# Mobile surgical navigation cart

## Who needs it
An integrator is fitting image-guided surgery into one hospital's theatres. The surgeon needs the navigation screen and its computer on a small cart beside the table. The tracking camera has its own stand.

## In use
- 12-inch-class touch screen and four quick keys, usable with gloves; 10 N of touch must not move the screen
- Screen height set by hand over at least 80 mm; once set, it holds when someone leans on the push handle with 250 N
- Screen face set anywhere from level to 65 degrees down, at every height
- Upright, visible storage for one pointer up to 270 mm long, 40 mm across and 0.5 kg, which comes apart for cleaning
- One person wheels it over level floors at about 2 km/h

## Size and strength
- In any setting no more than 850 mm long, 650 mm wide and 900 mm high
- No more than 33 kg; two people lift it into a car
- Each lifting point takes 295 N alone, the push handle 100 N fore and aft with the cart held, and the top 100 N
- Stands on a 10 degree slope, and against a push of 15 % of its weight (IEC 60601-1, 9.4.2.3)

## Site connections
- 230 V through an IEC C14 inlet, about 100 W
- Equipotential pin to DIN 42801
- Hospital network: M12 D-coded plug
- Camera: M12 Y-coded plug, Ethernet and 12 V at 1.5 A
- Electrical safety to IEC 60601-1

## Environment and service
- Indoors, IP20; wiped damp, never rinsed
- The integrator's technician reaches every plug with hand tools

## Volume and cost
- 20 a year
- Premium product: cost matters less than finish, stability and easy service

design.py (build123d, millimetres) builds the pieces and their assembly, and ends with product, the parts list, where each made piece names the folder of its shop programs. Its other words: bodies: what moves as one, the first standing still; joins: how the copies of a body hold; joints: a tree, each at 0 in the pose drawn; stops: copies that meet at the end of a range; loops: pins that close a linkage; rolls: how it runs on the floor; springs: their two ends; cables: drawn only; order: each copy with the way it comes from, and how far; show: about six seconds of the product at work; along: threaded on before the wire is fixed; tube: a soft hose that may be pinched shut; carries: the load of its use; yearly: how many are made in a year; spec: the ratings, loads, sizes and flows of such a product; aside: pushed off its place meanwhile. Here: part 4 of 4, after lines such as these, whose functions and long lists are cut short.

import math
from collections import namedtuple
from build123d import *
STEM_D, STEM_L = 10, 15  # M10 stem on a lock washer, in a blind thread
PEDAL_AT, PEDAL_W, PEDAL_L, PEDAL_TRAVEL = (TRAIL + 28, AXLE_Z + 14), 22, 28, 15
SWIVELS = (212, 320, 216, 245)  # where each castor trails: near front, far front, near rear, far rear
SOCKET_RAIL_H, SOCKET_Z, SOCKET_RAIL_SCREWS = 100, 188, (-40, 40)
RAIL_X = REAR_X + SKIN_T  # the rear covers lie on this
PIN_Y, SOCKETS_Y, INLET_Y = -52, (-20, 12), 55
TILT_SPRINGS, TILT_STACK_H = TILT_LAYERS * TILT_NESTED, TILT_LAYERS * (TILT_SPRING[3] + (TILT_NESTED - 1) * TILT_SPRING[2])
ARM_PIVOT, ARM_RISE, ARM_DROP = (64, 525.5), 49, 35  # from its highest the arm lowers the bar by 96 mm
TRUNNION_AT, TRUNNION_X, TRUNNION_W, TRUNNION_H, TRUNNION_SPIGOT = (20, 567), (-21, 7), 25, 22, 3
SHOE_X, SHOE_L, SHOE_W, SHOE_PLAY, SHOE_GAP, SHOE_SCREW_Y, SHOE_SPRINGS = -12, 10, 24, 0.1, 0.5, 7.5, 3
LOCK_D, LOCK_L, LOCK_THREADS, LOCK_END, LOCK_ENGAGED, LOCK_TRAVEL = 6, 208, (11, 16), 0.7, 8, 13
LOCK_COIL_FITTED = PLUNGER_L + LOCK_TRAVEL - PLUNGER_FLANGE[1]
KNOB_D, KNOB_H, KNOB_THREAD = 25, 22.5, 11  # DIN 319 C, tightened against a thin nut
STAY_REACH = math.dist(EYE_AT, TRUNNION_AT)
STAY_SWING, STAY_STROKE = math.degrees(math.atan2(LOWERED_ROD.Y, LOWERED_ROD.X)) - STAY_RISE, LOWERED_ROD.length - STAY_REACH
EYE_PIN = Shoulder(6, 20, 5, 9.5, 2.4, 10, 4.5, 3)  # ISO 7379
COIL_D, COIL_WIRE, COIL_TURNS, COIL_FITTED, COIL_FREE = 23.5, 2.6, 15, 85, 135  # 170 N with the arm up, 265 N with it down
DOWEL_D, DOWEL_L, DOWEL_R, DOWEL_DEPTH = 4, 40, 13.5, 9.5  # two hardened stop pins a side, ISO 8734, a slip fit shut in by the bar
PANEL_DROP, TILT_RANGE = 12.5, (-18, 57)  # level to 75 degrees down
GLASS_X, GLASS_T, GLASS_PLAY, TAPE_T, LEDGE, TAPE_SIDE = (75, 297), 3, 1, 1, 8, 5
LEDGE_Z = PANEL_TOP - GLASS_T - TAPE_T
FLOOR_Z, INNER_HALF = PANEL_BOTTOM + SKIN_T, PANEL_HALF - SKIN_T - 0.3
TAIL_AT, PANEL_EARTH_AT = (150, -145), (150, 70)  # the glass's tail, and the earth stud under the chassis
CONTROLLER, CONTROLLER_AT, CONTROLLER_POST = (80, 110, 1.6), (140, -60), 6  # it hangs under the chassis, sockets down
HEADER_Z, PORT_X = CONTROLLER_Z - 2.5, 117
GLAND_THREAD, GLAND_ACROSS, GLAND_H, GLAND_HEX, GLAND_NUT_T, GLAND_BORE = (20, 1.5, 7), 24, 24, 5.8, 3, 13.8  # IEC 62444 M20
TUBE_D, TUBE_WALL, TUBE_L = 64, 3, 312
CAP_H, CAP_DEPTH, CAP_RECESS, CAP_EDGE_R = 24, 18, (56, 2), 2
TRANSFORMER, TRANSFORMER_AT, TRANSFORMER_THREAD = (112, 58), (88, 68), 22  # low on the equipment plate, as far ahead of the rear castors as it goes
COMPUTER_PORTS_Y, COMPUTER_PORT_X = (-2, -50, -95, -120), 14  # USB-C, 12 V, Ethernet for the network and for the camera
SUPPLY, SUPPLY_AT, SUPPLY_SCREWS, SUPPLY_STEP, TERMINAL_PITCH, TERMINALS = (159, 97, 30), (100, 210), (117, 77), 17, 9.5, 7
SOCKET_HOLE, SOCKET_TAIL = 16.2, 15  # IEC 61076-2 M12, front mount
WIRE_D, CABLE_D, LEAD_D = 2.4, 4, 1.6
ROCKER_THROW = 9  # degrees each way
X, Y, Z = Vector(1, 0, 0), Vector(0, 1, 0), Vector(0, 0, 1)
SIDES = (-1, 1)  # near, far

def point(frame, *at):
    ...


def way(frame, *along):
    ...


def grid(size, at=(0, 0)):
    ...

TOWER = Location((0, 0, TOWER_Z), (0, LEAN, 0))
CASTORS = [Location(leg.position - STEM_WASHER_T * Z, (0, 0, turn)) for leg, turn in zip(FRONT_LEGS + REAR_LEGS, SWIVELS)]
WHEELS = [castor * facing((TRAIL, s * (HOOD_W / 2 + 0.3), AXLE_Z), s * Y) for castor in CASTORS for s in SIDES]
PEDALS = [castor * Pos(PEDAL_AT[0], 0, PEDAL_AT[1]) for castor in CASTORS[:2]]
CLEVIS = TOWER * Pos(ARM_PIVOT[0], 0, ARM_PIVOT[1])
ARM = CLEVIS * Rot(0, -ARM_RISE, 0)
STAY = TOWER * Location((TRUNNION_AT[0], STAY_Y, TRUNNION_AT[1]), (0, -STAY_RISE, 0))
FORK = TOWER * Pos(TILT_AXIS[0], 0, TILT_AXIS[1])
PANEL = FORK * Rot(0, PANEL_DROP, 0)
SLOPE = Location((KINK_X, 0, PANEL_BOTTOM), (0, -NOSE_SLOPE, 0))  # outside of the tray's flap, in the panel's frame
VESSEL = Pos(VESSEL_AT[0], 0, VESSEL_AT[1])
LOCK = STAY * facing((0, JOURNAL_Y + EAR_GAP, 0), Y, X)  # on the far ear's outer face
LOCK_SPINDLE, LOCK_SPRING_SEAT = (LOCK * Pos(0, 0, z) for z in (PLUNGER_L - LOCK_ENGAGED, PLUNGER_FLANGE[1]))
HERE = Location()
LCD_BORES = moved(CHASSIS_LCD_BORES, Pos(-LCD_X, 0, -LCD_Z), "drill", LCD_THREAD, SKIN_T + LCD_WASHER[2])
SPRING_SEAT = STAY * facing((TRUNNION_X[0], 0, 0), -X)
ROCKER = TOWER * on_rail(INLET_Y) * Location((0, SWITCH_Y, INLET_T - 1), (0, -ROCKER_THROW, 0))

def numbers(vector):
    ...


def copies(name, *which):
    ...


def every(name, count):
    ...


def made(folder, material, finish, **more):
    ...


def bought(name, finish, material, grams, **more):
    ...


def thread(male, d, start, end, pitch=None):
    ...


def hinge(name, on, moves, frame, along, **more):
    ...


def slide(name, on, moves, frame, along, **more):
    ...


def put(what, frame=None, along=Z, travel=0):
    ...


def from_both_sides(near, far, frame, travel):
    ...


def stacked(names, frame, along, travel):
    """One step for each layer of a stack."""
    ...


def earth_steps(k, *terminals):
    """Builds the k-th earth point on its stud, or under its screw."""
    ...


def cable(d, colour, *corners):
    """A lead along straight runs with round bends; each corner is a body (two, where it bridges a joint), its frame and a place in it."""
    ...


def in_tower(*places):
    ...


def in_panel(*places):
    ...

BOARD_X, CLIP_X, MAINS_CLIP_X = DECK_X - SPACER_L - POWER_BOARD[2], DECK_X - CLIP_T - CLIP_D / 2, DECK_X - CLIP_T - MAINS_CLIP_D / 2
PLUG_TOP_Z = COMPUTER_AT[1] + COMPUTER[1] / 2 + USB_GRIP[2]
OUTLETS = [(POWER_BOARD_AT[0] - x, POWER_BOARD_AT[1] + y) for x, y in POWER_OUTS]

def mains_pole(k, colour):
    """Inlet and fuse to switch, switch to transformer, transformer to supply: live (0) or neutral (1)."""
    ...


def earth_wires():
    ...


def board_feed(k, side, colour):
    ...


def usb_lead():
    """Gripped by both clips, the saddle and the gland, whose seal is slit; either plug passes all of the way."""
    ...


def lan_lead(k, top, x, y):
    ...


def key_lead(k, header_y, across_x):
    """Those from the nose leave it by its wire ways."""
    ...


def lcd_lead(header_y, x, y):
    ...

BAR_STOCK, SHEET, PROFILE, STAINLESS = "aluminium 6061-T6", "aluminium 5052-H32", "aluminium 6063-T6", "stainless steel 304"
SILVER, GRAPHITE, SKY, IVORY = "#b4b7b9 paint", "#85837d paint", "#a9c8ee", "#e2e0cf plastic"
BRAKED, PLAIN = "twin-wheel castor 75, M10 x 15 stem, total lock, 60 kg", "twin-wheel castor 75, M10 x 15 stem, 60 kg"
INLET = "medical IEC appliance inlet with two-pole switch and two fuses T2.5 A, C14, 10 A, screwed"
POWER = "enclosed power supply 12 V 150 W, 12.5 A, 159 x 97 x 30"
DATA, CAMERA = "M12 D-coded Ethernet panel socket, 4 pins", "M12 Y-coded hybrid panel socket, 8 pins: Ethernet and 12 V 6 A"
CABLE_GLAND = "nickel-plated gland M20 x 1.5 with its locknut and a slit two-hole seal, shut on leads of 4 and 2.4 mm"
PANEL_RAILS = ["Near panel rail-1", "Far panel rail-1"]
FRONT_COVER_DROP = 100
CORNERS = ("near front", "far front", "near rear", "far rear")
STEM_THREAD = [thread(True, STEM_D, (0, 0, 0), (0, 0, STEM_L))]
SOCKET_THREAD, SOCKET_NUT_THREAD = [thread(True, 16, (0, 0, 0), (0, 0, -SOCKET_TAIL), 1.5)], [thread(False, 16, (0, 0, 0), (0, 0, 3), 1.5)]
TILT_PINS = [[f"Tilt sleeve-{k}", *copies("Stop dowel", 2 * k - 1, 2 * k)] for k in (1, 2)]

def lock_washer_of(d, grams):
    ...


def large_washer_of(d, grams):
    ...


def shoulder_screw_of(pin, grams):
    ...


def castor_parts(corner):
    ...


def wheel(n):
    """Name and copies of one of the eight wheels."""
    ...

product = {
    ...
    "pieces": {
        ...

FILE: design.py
        "LCD chassis": made("lcd_chassis", SHEET, "aluminium"),
        "Glass tape": made("glass_tape", "foam", "black plastic"),
        "Key board": made("key_board", "FR4", "green plastic"),
        "Key pad": made("key_pad", "PC", "#cfd6dc plastic"),
        "Near cradle plate": made("near_cradle_plate", SHEET, SILVER),
        "Far cradle plate": made("far_cradle_plate", SHEET, SILVER),
        "Cradle block": made("cradle_block", BAR_STOCK, SILVER),
        "Cradle stiffener": made("cradle_stiffener", SHEET, "aluminium"),
        "Foot": made("foot", BAR_STOCK, SILVER),
        "Collar": made("collar", BAR_STOCK, SILVER),
        "Guide rod": made("guide_rod", STAINLESS, "stainless steel"),
        "Clear tube": made("clear_tube", "PC", "clear"),
        "Vented cap": made("vented_cap", "acetal (POM)", SKY + " plastic"),
        **{f"{kind} castor stem": bought(name, "zinc steel", "steel", 35, threads=STEM_THREAD) for kind, name in (("Front", BRAKED), ("Rear", PLAIN))},
        **{f"{kind} castor hood": bought(name, IVORY, "PA6", 65) for kind, name in (("Front", BRAKED), ("Rear", PLAIN))},
        **{f"{kind} wheel hub": bought(name, IVORY, "PA6", 45) for kind, name in (("Front", BRAKED), ("Rear", PLAIN))},
        **{f"{kind} wheel tread": bought(name, "#3c4042 plastic", "TPU", 22) for kind, name in (("Front", BRAKED), ("Rear", PLAIN))},
        "Brake pedal": bought(BRAKED, IVORY, "PA6", 10),
        "Isolation transformer": bought("medical toroidal isolation transformer 230 V / 230 V 300 VA, potted centre with M6 insert, with thermal fuse", "black plastic", "steel", 2900,
                                        threads=[thread(False, 6, (0, 0, 0), (0, 0, TRANSFORMER_THREAD))]),
        "Power supply": bought(POWER, "aluminium", "aluminium", 480, threads=[thread(False, 3, (x, y, 0), (x, y, 3)) for x, y in grid(SUPPLY_SCREWS)]),
        "Terminal cover": bought(POWER, "clear", "PC", 2),
        "Computer": bought("fanless box computer 12 V 45 W, two Ethernet ports, and a USB-C port with DisplayPort that gives a further 3 A at 5 V", "#2b2d30 paint", "aluminium", 1800),
        "Mains inlet": bought(INLET, "black plastic", "PA6", 28),
        "Mains rocker": bought(INLET, "black plastic", "PA6", 1.5),
        "Data socket": bought(DATA, "nickel", "brass", 21, threads=SOCKET_THREAD),
        "Data socket nut": bought(DATA, "nickel", "brass", 2.8, threads=SOCKET_NUT_THREAD),
        "Camera socket": bought(CAMERA, "nickel", "brass", 21, threads=SOCKET_THREAD),
        "Camera socket nut": bought(CAMERA, "nickel", "brass", 2.8, threads=SOCKET_NUT_THREAD),
        "Earth pin": bought("equipotential bonding pin DIN 42801, M6 earth stud", "nickel", "brass", 10, threads=[thread(True, 6, (0, 0, 0), (0, 0, -18))]),
        "Earth terminal": bought("insulated ring terminal M4, crimped on a 1.5 mm2 earth wire", "tin", "copper", 0.64),
        "Cable clip": bought("nylon P-clip 3.5 mm, 10 wide, M4, black", "black plastic", "PA6", 0.55, flexible=True),
        "Mains clip": bought("nylon P-clip 5 mm, 10 wide, M4, black", "black plastic", "PA6", 0.6, flexible=True),
        "Grommet": bought("rubber grommet for a 10 mm hole, 10 x 7, 1.5 mm panel", "black rubber", "rubber", 0.68, flexible=True),
        "Lock knob": bought("ball knob DIN 319 C25, M6, black", "polished black plastic", "phenolic plastic", 10.8, threads=[thread(False, LOCK_D, (0, 0, 0), (0, 0, KNOB_THREAD))]),
        "Cable gland": bought(CABLE_GLAND, "nickel", "brass", 47, threads=[thread(True, GLAND_THREAD[0], (0, 0, 0), (0, 0, -GLAND_THREAD[2]), GLAND_THREAD[1])]),
        "Gland nut": bought(CABLE_GLAND, "nickel", "brass", 3.6, threads=[thread(False, GLAND_THREAD[0], (0, 0, 0), (0, 0, GLAND_NUT_T), GLAND_THREAD[1])]),
        "USB plug": bought("USB-C plug, moulded on a 4 mm DisplayPort cable, 3 A", "black plastic", "PVC", 3.3),
        "DC plug": bought("DC barrel plug 5.5 x 2.5, moulded on a 4 mm two-core cable, 8 A", "black plastic", "PVC", 4),
        "Ethernet plug": bought("RJ45 plug, moulded on a 4 mm patch cable", "grey plastic", "PVC", 4),
        "Display controller": bought("display controller board 3 W, fed by its 3 A USB-C input; LVDS, step-up to the 12 V backlight, touch and key headers", "green plastic", "FR4", 60),
        "LCD": bought("TFT LCD module 12.1 inch, 1024 x 768, LED backlight 12 V 7 W, four M3 side holes", "black plastic", "glass", 550,
                      threads=[thread(False, 3, numbers(b.at), numbers(b.at + b.along * b.depth)) for b in LCD_BORES]),
        "Touch glass": bought("projected capacitive touch glass 372 x 220 x 3, tinted", "#14130f plastic", "glass", 620),
        "Pivot bush": bought("wrapped composite bush 10 x 12 x 10", "steel", "steel", 2.6),
        "Tilt disc spring": bought("disc spring DIN 2093 A, 12.5 x 6.2 x 0.7, 660 N", "blackened steel", "spring steel", 0.5),
        "Shoe disc spring": bought("disc spring DIN 2093 B, 8 x 4.2 x 0.3, 118 N", "blackened steel", "spring steel", 0.09),
        "Shim ring": bought("shim ring 6 x 12 x 1, steel, DIN 988", "steel", "steel", 0.67),
        **{name: bought("hardened dowel pin 4 m6 x 40, steel, ISO 8734", "steel", "hardened steel, 60 HRC", 3.9) for name in ("Stop dowel", "Lock pin")},
        "Cap O-ring": {"bought": "ORING 10x1.5", "finish": "black rubber", "material": "rubber EPDM"},
        "Thrust washer": large_washer_of(6, 2.8),
        "Clip washer": large_washer_of(4, 0.8),
        "Stem lock washer": lock_washer_of(STEM_D, 2.6),
        "Earth pin lock washer": lock_washer_of(6, 0.9),
        "Earth lock washer": lock_washer_of(4, 0.2),
        "Eye shoulder screw": shoulder_screw_of(EYE_PIN, 8.2),
        "Board spacer": bought("round spacer M3 x 6, aluminium, plain", "aluminium", "aluminium", 0.3),
        "LCD washer": bought("self-adhesive nylon spacer ring 3.2 x 7 x 1", "white plastic", "PA6", 0.04),
        # The screws of legs, transformer, arm, stay, lock, fork, lugs and panel rails go in with medium threadlocker. The four that set the friction have a nylon patch.
        **{name: {"bought": size, "finish": "stainless steel"} for name, size in {
            "Leg screw": "ISO10642 M8x30", "Wedge screw": "ISO4762 M6x20", "Post screw": "ISO10642 M6x25", "Frame screw": "ISO10642 M5x16",
            "Rail screw": "ISO7380 M4x12", "Front cover screw": "ISO7380 M4x6", "Rear cover screw": "ISO7380 M4x8", "Cover nut": "CLINCH M4",
            "Handle screw": "ISO4762 M3x12", "Lid screw": "ISO7380 M5x30", "Transformer bolt": "ISO10642 M6x25", "Supply screw": "ISO10642 M3x6",
            "Computer screw": "ISO7380 M4x6", "Board screw": "ISO7380 M3x12", "Clip screw": "ISO7380 M4x8", "Saddle screw": "ISO7380 M3x8",
            "Board wave washer": "DIN137 M3", "Clip wave washer": "DIN137 M4",
            "Inlet screw": "ISO10642 M3x8", "Inlet nut": "CLINCH M3", "Earth pin nut": "ISO4032 M6", "Earth stud": "STUD M4x12",
            "Earth washer": "ISO7089 M4", "Earth nut": "ISO4032 M4", "Earth screw": "ISO7380 M4x8",
            "Clevis screw": "ISO4762 M5x25", "Plug screw": "ISO7380 M5x10", "Root pivot screw": "ISO4762 M6x30", "Ear screw": "ISO10642 M4x20",
            "Shoe screw": "ISO4762 M4x20", "Shoe washer": "ISO7089 M4", "Stay washer": "ISO7089 M5", "Stay nut": "ISO7040 M5", "Jam nut": "ISO4035 M5", "Tail stud": "ROD M5x75", "Knob nut": "ISO4035 M6",
            "Fork screw": "ISO10642 M4x12", "Cheek screw": "ISO10642 M3x8", "Tilt friction screw": "ISO4762 M6x65", "Lug screw": "ISO4762 M5x16",
            "Beam screw": "ISO10642 M4x12", "Nose screw": "ISO10642 M3x10", "Tray screw": "ISO7380 M3x8",
            "Entry screw": "ISO7380 M3x8", "Controller standoff": "STANDOFF M3x6", "Controller screw": "ISO7380 M3x5",
            "LCD screw": "ISO7380 M3x5", "Chassis screw": "ISO7380 M3x8", "Cradle screw": "ISO7380 M4x12"}.items()},
    },
    "bodies": {
        "frame": ["Base plate-1"],
        **{f"{corner} castor": castor_parts(k)[1:2] for k, corner in enumerate(CORNERS)},
        **dict(wheel(n) for n in range(len(WHEELS))),
        **{f"{corner} pedal": [f"Brake pedal-{k}"] for k, corner in enumerate(CORNERS[:2], 1)},
        "arm": ["Arm tube-1", "Root plug-1", "Arm head-1", *every("Plug screw", 8), *every("Root sleeve", 2), *every("Thrust washer", 2), *every("Root pivot screw", 2),
                "Eye shoulder screw-1", "Earth washer-6", "Earth terminal-8", "Earth lock washer-6", "Earth screw-1", "Cable saddle-1", *every("Saddle screw", 2),
                "Fork-1", *every("Fork screw", 4), "Near cheek plate-1", "Far cheek plate-1", *every("Cheek screw", 4), "Bar middle-1", *every("Pivot disc", 2),
                *every("Friction disc", 2), *every("Friction washer", 2), *every("Tilt sleeve", 2), *every("Stop dowel", 4), *every("Bar end", 2),
                *every("Shim ring", 2), *every("Tilt disc spring", 2 * TILT_SPRINGS), *every("Tilt friction screw", 2), *every("Bar cap", 2), *every("Cap O-ring", 2)],
        "panel": [*every("Lug", 2), *copies("Pivot bush", 3, 4), "Root beam-1", *every("Lug screw", 4), "Nose-1", *PANEL_RAILS, *every("Beam screw", 6), *every("Nose screw", 4),
                  "Panel tray-1", *every("Tray screw", 7), "Entry plate-1", *every("Entry screw", 2), "Cable gland-1", "Gland nut-1",
                  "Earth stud-4", "Earth washer-4", "Earth terminal-5", "Earth lock washer-4", "Earth nut-4", *every("Controller standoff", 4),
                  "Display controller-1", *every("Controller screw", 4), "USB plug-2", "LCD chassis-1", "LCD-1", *every("LCD washer", 4), *every("LCD screw", 4), *every("Chassis screw", 4),
                  "Glass tape-1", "Touch glass-1", *every("Key board", 4), *every("Key pad", 4)],
        "trunnion": ["Trunnion-1", "Friction shoe-1", *every("Shoe washer", 2), *every("Shoe disc spring", 6), *every("Shoe screw", 2)],
        "lock": ["Lock plunger-1", "Lock pin-1", "Lock spindle-1", "Lock knob-1", "Knob nut-1"],
        "stay": ["Stay rod-1", "Stay eye-1", "Index bar-1", *every("Jam nut", 3), "Tail stud-1", "Stop buffer-1", "Stop washer-1", "Spring guide-1", "Stay washer-1", "Stay nut-1"],
        "rocker": ["Mains rocker-1"],
        "tube": ["Clear tube-1"],
        "cap": ["Vented cap-1"],
    },
    "joins": [
        *[[bush, seat, "press"] for bush, seat in zip(every("Pivot bush", 4), ["Clevis-1", "Clevis-1", *every("Lug", 2)])],
        *[[f"Cap O-ring-{k}", f"{other}-{k}", "press"] for k in (1, 2) for other in ("Bar cap", "Bar end")],  # rubber squeezed by a sixth, so the cap pulls off by hand
        # Nuts, studs and standoffs are self-clinching: the sheet flows into their grooves
        *[[nut, rail, "press"] for nut, rail in zip(every("Cover nut", 8) + every("Inlet nut", 2), copies("Rear rail", 1, 1, 2, 2) + ["Socket rail-1"] * 6)],
        *[[stud, sheet, "press"] for stud, sheet in zip(every("Earth stud", 5), ("Socket rail-1", "Equipment plate-1", "Cradle stiffener-1", "LCD chassis-1", "Socket rail-1"))],
        *[[standoff, "LCD chassis-1", "press"] for standoff in every("Controller standoff", 4)],
        # The plugs are held by the springs of their ports, and the RJ45 by its latch
        *[[plug, "Computer-1", "press"] for plug in ("USB plug-1", "DC plug-1", *every("Ethernet plug", 2))],
        ["USB plug-2", "Display controller-1", "press"],
        *[[plate, other, "weld"] for plate in ("Near cradle plate-1", "Far cradle plate-1") for other in ("Foot-1", "Collar-1", *every("Cradle block", 2))],  # TIG fillets
        *[[trim, "Front cover-1", "glue"] for trim in every("Corner trim", 2)],
        *[["Glass tape-1", other, "glue"] for other in ("Root beam-1", "Nose-1", *PANEL_RAILS, "Touch glass-1")],
        # Silicone beds each pad on its ledge and seals its rim; the boards carry no load
        *[[f"{part}-{k}", seat, "glue"] for part in ("Key pad", "Key board") for k, seat in enumerate(["Root beam-1"] * 2 + ["Nose-1"] * 2, 1)],
        *[[pad, board, "glue"] for pad, board in zip(every("Key pad", 4), every("Key board", 4))],
        *[[washer, "LCD-1", "glue"] for washer in every("LCD washer", 4)],
        ["Lock pin-1", "Lock plunger-1", "press"],
        ["Stop buffer-1", "Stop washer-1", "glue"],
        ["Cable bush-1", "Crossmember-1", "glue"],
        ["Guide rod-1", "Foot-1", "glue"],
        ["Grommet-1", "Far side panel-1", "snap"],
    ],
    "joints": [
        hinge("lift", "frame", "arm", CLEVIS, -Y, range=[-ARM_DROP, 0], holds_by=["Lock pin-1", "Index bar-1"], after={"lift lock": LOCK_TRAVEL}),
        hinge("tilt", "arm", "panel", FORK, Y, range=list(TILT_RANGE), holds_by=["Friction disc-1", "Lug-1"]),
        hinge("stay swing", "frame", "trunnion", STAY, -Y, range=[STAY_SWING, 0]),
        hinge("stay eye", "arm", "stay", STAY * Pos(STAY_REACH, 0, 0), -Y, range=[0, STAY_SWING + ARM_DROP]),
        slide("lift lock", "frame", "lock", LOCK, Z, range=[0, LOCK_TRAVEL]),
        *[hinge(f"{corner} swivel", "frame", f"{corner} castor", place, Z) for corner, place in zip(CORNERS, CASTORS)],
        *[hinge(wheel(n)[0], f"{CORNERS[n // 2]} castor", wheel(n)[0], place, SIDES[n % 2] * Z) for n, place in enumerate(WHEELS)],
        *[hinge(f"{corner} brake", f"{corner} castor", f"{corner} pedal", place, Y, range=[0, PEDAL_TRAVEL], holds_by=[f"Brake pedal-{k}", f"Front castor hood-{k}"])
          for k, (corner, place) in enumerate(zip(CORNERS, PEDALS), 1)],
        hinge("mains switch", "frame", "rocker", ROCKER, Y, range=[0, 2 * ROCKER_THROW], holds_by=["Mains rocker-1", "Mains inlet-1"]),
        slide("tube out", "frame", "tube", VESSEL, Z, range=[0, TUBE_L], loose=True),
        slide("cap off", "tube", "cap", VESSEL, Z, range=[0, 2 * CAP_H], loose=True),
    ],
    "loops": [{"type": "slot", "between": ["trunnion", "stay"], "at": numbers(point(STAY, x, 0, 0)), "axis": numbers(Y), "along": numbers(way(STAY, *X))} for x in (TRUNNION_X[0] + 2, TRUNNION_X[1] - 2)],
    "stops": [
        {"joint": "lift", "at": -ARM_DROP, "between": ["Stop buffer-1", "Trunnion-1"]},
        {"joint": "lift", "at": 0, "between": ["Arm tube-1", "Clevis-1"]},
        {"joint": "lift lock", "at": 0, "between": ["Lock plunger-1", "Trunnion ear-2"]},
        {"joint": "lift lock", "at": LOCK_TRAVEL, "between": ["Lock plunger-1", "Lock guide-1"]},
        *[{"joint": "tilt", "at": end, "between": ["Lug-1", "Stop dowel-1"]} for end in TILT_RANGE],
    ],
    "springs": [
        {"copy": "Balance spring-1", "from": ["trunnion", numbers(SPRING_SEAT.position)], "to": ["stay", numbers(point(SPRING_SEAT, 0, 0, COIL_FITTED))]},
        {"copy": "Lock spring-1", "from": ["lock", numbers(LOCK_SPRING_SEAT.position)], "to": ["frame", numbers(point(LOCK_SPRING_SEAT, 0, 0, LOCK_COIL_FITTED))]},
    ],
    "rolls": {"along": numbers(X), "wheels": [[wheel(n)[0], wheel(n)[1][1]] for n in range(len(WHEELS))]},
    # Mains 230 V, 0.45 A: inlet with a slow 2.5 A fuse in each pole (IEC 60601-1, 8.11.5), two-pole switch, 300 VA isolation transformer, power supply.
    # Earth, 1.5 mm2: from the inlet to a stud of its own on the socket rail; from a second stud there to the supply and the rear cover; from a stud on the
    #   equipment plate to the arm's head and the panel's chassis. The equipotential pin carries no earth wire (IEC 60601-1, 8.6.7).
    #   Lid, side panels, bands, front cover, legs and tray are bolted on at seats that are left bare.
    # 12 V, 12.5 A from the supply to the power board, which has two outlets: computer with its USB-C port 5.1 A, fused 8 A (DC plug); tracking camera 1.5 A, fused 3 A (M12 Y socket).
    #   At the board these leads end in unlike keyed plugs: Mega-Fit from the supply, JST VH to the computer, Micro-Fit to the camera.
    # 5 V, 3 A from the computer to the display controller over the USB-C lead, with video and touch data. The controller drives the LCD and its backlight,
    #   reads the touch glass, and gives 3.3 V, 10 mA to the four key boards. At full brightness the panel takes 12 of these 15 W, 2.4 A:
    #   controller 3 W, backlight with its step-up 8 W, and 1 W for LCD logic, touch and the lead.
    # Ethernet, two lines from the computer: to the hospital's network for images and cases (M12 D socket), and to the camera (M12 Y socket).
    # Nothing is driven: hands move all axes, and the castors' brakes are worked by foot.
    "cables": [
        *mains_pole(0, "brown"), *mains_pole(1, "blue"), *earth_wires(), board_feed(4, -1, "black"), board_feed(5, 1, "red"),
        cable(CABLE_D, "black", *in_tower((BOARD_X, *OUTLETS[0]), (0, *OUTLETS[0]), (0, -20, OUTLETS[0][1]), (COMPUTER_PORT_X, COMPUTER_PORTS_Y[1], 330), (COMPUTER_PORT_X, COMPUTER_PORTS_Y[1], PLUG_TOP_Z))),
        cable(CABLE_D, "black", *in_tower((BOARD_X, *OUTLETS[1]), (-25, *OUTLETS[1]), (-60, SOCKETS_Y[1] + 3, 330), (-60, SOCKETS_Y[1] + 3, SOCKET_Z), (RAIL_X + SOCKET_TAIL, SOCKETS_Y[1] + 3, SOCKET_Z))),
        lan_lead(2, 305, -48, SOCKETS_Y[0]), lan_lead(3, 320, -30, SOCKETS_Y[1] - 3), usb_lead(),
        lcd_lead(-40, 205, -10), lcd_lead(-28, 193, 40),
        cable(0.5, "amber", *in_panel((*TAIL_AT, LEDGE_Z + TAPE_T), (*TAIL_AT, FLOOR_Z + 3), (TAIL_AT[0], TAIL_AT[1] + 15, FLOOR_Z + 3), (TAIL_AT[0], TAIL_AT[1] + 22, HEADER_Z + 1),
                                      (TAIL_AT[0], CONTROLLER_AT[1] - CONTROLLER[1] / 2, HEADER_Z + 1))),
        key_lead(0, -95, 86), key_lead(1, -30, 86), key_lead(2, -95, 200), key_lead(3, -80, 215),
    ],
    "order": [
        put("Base plate-1"),
        put(["Side panel-1", "Far side panel-1"], TOWER, Z, 20),
        put(["Rear post-1", "Front post-1"], TOWER, Y, 50),
        put(["Rear post-2", "Front post-2"], TOWER, -Y, 50),
        put(every("Post screw", 4), TOWER, -Z, 30),
        put("Leg wedge-1", TOWER, -Z, 20),
        put(every("Wedge screw", 4), TOWER, Z, 25),
        put(every("Front leg", 2) + every("Rear leg", 2), HERE, -Z, 20),
        put(every("Leg screw", 8), HERE, -Z, 35),
        put(every("Stem lock washer", 4), HERE, -Z, 10),
        *[put(castor_parts(k), HERE, -Z, 20) for k in range(len(CASTORS))],
        {"group": "equipment", "steps": [
            put("Equipment plate-1"),
            put("Earth stud-2", TOWER, X, 15),
            *earth_steps(2, 2, 3),
            put(["Power supply-1", "Terminal cover-1"], TOWER, -X, 20),
            put("Isolation transformer-1", TOWER, -X, 20),
            put([*every("Supply screw", 4), "Transformer bolt-1"], TOWER, X, 30),
            put(["Computer-1", *every("Board spacer", 4), *every("Cable clip", 2), "Mains clip-1"], TOWER, -X, 20),
            put(["Power board-1", *every("Clip washer", 3)], TOWER, -X, 20),
            put(every("Board wave washer", 4) + every("Clip wave washer", 3), TOWER, -X, 10),
            put(every("Computer screw", 4) + every("Board screw", 4) + every("Clip screw", 3), TOWER, -X, 15)]},
        put("@equipment", TOWER, X, 100),
        {"group": "crossmember", "steps": [
            put("Crossmember-1"),
            {"group": "trunnion", "steps": [put("Trunnion-1"), *from_both_sides(*every("Trunnion ear", 2), TOWER, 15)]},
            put("@trunnion", TOWER, -X, 25),
            put(every("Ear screw", 4), TOWER, X, 25)]},
        put("@crossmember", TOWER, X, 70),
        put(every("Frame screw", 10), TOWER, X, 20),
        put(["USB plug-1", "DC plug-1", *every("Ethernet plug", 2)], TOWER, Z, 20),
        {"group": "arm", "steps": [
            put("Arm tube-1"),
            put("Root plug-1", ARM, -X, 40),
            {"group": "head", "steps": [put("Arm head-1"), *earth_steps(6, 8)]},
            put("@head", ARM, X, 55),
            put(every("Plug screw", 8), ARM, -Z, 15),
            {"group": "clevis", "steps": [put("Clevis-1"), *from_both_sides("Pivot bush-1", "Pivot bush-2", TOWER, 15)]},
            put("@clevis", TOWER, -X, 40),
            *from_both_sides("Root sleeve-1", "Root sleeve-2", TOWER, 25),
            *from_both_sides("Thrust washer-1", "Thrust washer-2", TOWER, 10),
            *from_both_sides("Root pivot screw-1", "Root pivot screw-2", TOWER, 35)]},
        put("@arm", TOWER, X, 40),
        put(["Cable bush-1", *every("Clevis screw", 4)], TOWER, -X, 30),
        *stacked(["Cable saddle-1", every("Saddle screw", 2)], ARM, -Z, 10),  # once the leads are threaded
        {"group": "stay", "steps": [
            put("Stay rod-1"),
            *stacked(["Jam nut-1", "Stay eye-1"], STAY, X, 15),
            *stacked(["Jam nut-2", "Index bar-1", "Tail stud-1"], STAY, -X, 15)]},
        put("@stay", STAY, X, 170),
        put("Eye shoulder screw-1", TOWER, -Y, 35),
        {"group": "stop", "steps": [put("Stop washer-1"), put("Stop buffer-1", STAY, X, 5)]},
        *stacked(["@stop", "Jam nut-3", "Balance spring-1", "Spring guide-1", "Stay washer-1", "Stay nut-1"], STAY, -X, 105),
        {"group": "plunger", "steps": [put("Lock plunger-1"), put("Lock pin-1", STAY, -Y, 15)]},
        *stacked(["@plunger", "Lock spring-1"], STAY, Y, 35),
        put("Lock guide-1", TOWER, -X, 30),
        put(copies("Ear screw", 5, 6), TOWER, X, 25),
        put("Grommet-1", TOWER, Y, 10),
        {"group": "lock", "steps": [put("Lock spindle-1"), *stacked(["Knob nut-1", "Lock knob-1"], STAY, Y, 20)]},
        put("@lock", STAY, Y, LOCK_L),
        *stacked(["Friction shoe-1", every("Shoe washer", 2), *(copies("Shoe disc spring", k, k + SHOE_SPRINGS) for k in (1, 2, 3)), every("Shoe screw", 2)], STAY, Z, 20),
        {"group": "front cover", "steps": [put("Front cover-1"), put(every("Corner trim", 2), TOWER, Z, 20)]},
        {"put": ["@front cover"], "path": [numbers(way(TOWER, 0, 0, -FRONT_COVER_DROP)), numbers(way(TOWER, 60, 0, 0))]},
        put("Front band-1", TOWER, X, 40),
        put(every("Front cover screw", 10), TOWER, X, 10),
        *[step for k in (1, 2) for step in (
            {"group": f"rear rail {k}", "steps": [put(f"Rear rail-{k}"), put(copies("Cover nut", 2 * k - 1, 2 * k), TOWER, X, 10)]},
            put(f"@rear rail {k}", TOWER, -X, 30))],

        {"group": "sockets", "steps": [
            put("Socket rail-1"),
            put(copies("Cover nut", 5, 6, 7, 8) + every("Inlet nut", 2), TOWER, X, 10),
            put(copies("Earth stud", 1, 5), TOWER, -X, 15),
            *earth_steps(1, 1),
            *earth_steps(5, 6, 7),
            put(["Mains inlet-1", "Mains rocker-1"], TOWER, -X, 40),
            put(every("Inlet screw", 2) + ["Data socket-1", "Camera socket-1", "Earth pin-1"], TOWER, -X, 25),
            put(["Data socket nut-1", "Camera socket nut-1", "Earth pin lock washer-1"], TOWER, X, 20),
            *stacked(every("Earth pin nut", 2), TOWER, X, 20)]},
        put("@sockets", TOWER, -X, 50),
        put(every("Rail screw", 8), TOWER, -X, 15),
        {"group": "fork", "steps": [
            put("Fork-1"),
            *from_both_sides("Far cheek plate-1", "Near cheek plate-1", TOWER, 10),
            *from_both_sides(copies("Cheek screw", 3, 4), copies("Cheek screw", 1, 2), TOWER, 10)]},
        put("@fork", TOWER, Z, 20),
        put(every("Fork screw", 4), TOWER, Z, 15),
        # Sleeves and dowels go into the cheeks first, and each layer of the stack is threaded on them; they are drawn back flush to let the bar in
        *from_both_sides(*TILT_PINS, TOWER, 45),
        *[step for k, s in enumerate(SIDES, 1) for step in (
            {"group": f"lug {k}", "steps": [put(f"Lug-{k}"), put(f"Pivot bush-{k + 2}", PANEL, s * Y, 15)]},
            *stacked([f"Friction washer-{k}", f"@lug {k}", f"Friction disc-{k}", f"Pivot disc-{k}"], TOWER, -s * Y, 30))],
        {**put("Bar middle-1", TOWER, Z, 45), "aside": {pin: numbers(s * DOWEL_DEPTH * Y) for s, pins in zip(SIDES, TILT_PINS) for pin in pins}},
        *from_both_sides("Bar end-1", "Bar end-2", TOWER, 15),
        *[step for k, s in enumerate(SIDES, 1) for step in (
            *stacked([f"Shim ring-{k}", *every("Tilt disc spring", k * TILT_SPRINGS)[-TILT_SPRINGS:]], TOWER, s * Y, 65),
            put(f"Tilt friction screw-{k}", TOWER, s * Y, 130),
            {"group": f"bar cap {k}", "steps": [put(f"Bar cap-{k}"), put(f"Cap O-ring-{k}", TOWER, -s * Y, 10)]},
            put(f"@bar cap {k}", TOWER, s * Y, 15))],
        {"group": "panel frame", "steps": [
            put("Root beam-1"),
            *from_both_sides(*PANEL_RAILS, PANEL, 10),
            *from_both_sides(copies("Beam screw", 1, 2, 3), copies("Beam screw", 4, 5, 6), PANEL, 15),
            put("Nose-1", PANEL, X, 30),
            *from_both_sides(copies("Nose screw", 1, 2), copies("Nose screw", 3, 4), PANEL, 15),
            put(every("Key pad", 4), PANEL, Z, 10),
            put(every("Key board", 4), PANEL, -Z, 40)]},
        put("@panel frame", PANEL, X, 20),
        put(every("Lug screw", 4), PANEL, X, 20),
        {"group": "display", "steps": [
            put("LCD chassis-1"),
            put([*every("Controller standoff", 4), "Earth stud-4"], PANEL, Z, 15),
            *earth_steps(4, 5),
            *stacked(["Display controller-1", every("Controller screw", 4)], PANEL, -Z, 10),
            {"group": "module", "steps": [put("LCD-1"), *from_both_sides(copies("LCD washer", 1, 3), copies("LCD washer", 2, 4), PANEL, 5)]},
            put("@module", PANEL, Z, 15),
            *from_both_sides(copies("LCD screw", 1, 3), copies("LCD screw", 2, 4), PANEL, 10)]},
        *stacked(["@display", every("Chassis screw", 4)], PANEL, -Z, 45),
        *stacked(["Glass tape-1", "Touch glass-1"], PANEL, Z, 10),
        {"group": "entry", "steps": [put("Entry plate-1"), put("Cable gland-1", PANEL, -Z, 10), put("Gland nut-1", PANEL, Z, 10)]},
        *stacked(["@entry", every("Entry screw", 2)], PANEL, -Z, 15),
        put("USB plug-2", PANEL, Y, 15),  # the glass's tail and the keys' leads are plugged in now too, from the open underside
        put("Panel tray-1", PANEL, -Z, 70),
        put(every("Tray screw", 4), PANEL, -Z, 10),
        put(copies("Tray screw", 5, 6, 7), PANEL * SLOPE, -Z, 10),
        put("Rear band-1", TOWER, -X, 50),
        {"group": "rear cover", "steps": [
            put("Rear cover-1"),
            {"group": "cradle", "steps": [
                put("Near cradle plate-1"),
                put(["Foot-1", "Collar-1", *every("Cradle block", 2)], HERE, Y, 60),
                put("Far cradle plate-1", HERE, Y, 20),
                put("Guide rod-1", HERE, Z, 15)]},
            put("@cradle", TOWER, -X, 20),
            {"group": "stiffener", "steps": [put("Cradle stiffener-1"), put("Earth stud-3", TOWER, -X, 15), *earth_steps(3, 4)]},
            put("@stiffener", TOWER, X, 10),
            put("Cradle stiffener-2", TOWER, X, 10),
            put(every("Cradle screw", 4), TOWER, X, 15)]},
        put("@rear cover", TOWER, -X, 50),
        put(every("Rear cover screw", 8), TOWER, -X, 10),
        {"group": "lid", "steps": [put("Lid-1"), put(every("Handle", 2), TOWER, Z, 20), put(every("Handle screw", 8), TOWER, -Z, 20)]},
        put("@lid", TOWER, Z, 20),
        put(every("Lid screw", 4), TOWER, Z, 35),
        put("Clear tube-1", HERE, Z, TUBE_L),
        put("Vented cap-1", HERE, Z, CAP_H),
    ],
    "show": [
        {"move": {f"{corner} swivel": 180 - turn for corner, turn in zip(CORNERS, SWIVELS)}, "seconds": 0.7},
        {"move": {"roll": 300}, "seconds": 1.1},
        {"move": {"near front brake": PEDAL_TRAVEL, "far front brake": PEDAL_TRAVEL, "mains switch": 2 * ROCKER_THROW, "lift lock": LOCK_TRAVEL}, "seconds": 0.5},
        {"move": {"lift": -ARM_DROP, "tilt": TILT_RANGE[0]}, "seconds": 1.1},
        {"move": {"lift": 0, "tilt": 0}, "seconds": 1},
        {"move": {"lift lock": 0}, "seconds": 0.3},
        {"move": {"tilt": 45}, "seconds": 0.9},
        {"light": True, "seconds": 0.4},
        {"move": {"tilt": 0}, "seconds": 0.7},
    ],
    "carries": [{"on": ["Touch glass-1"], "newtons": 10}, {"on": ["Lid-1"], "newtons": 100}],
    "spec": {"size": [790, 530, 805], "grams": 29000, "volts": 230, "watts": 100, "ip": 20,
             "loads": [{"on": "Handle-1", "newtons": 295, "way": numbers(Z)}, {"on": "Bar middle-1", "newtons": 100, "way": numbers(X)},
                       {"on": "Bar middle-1", "newtons": 250, "way": numbers(-Z)}, {"joint": "tilt", "newtons": 150}]},
}
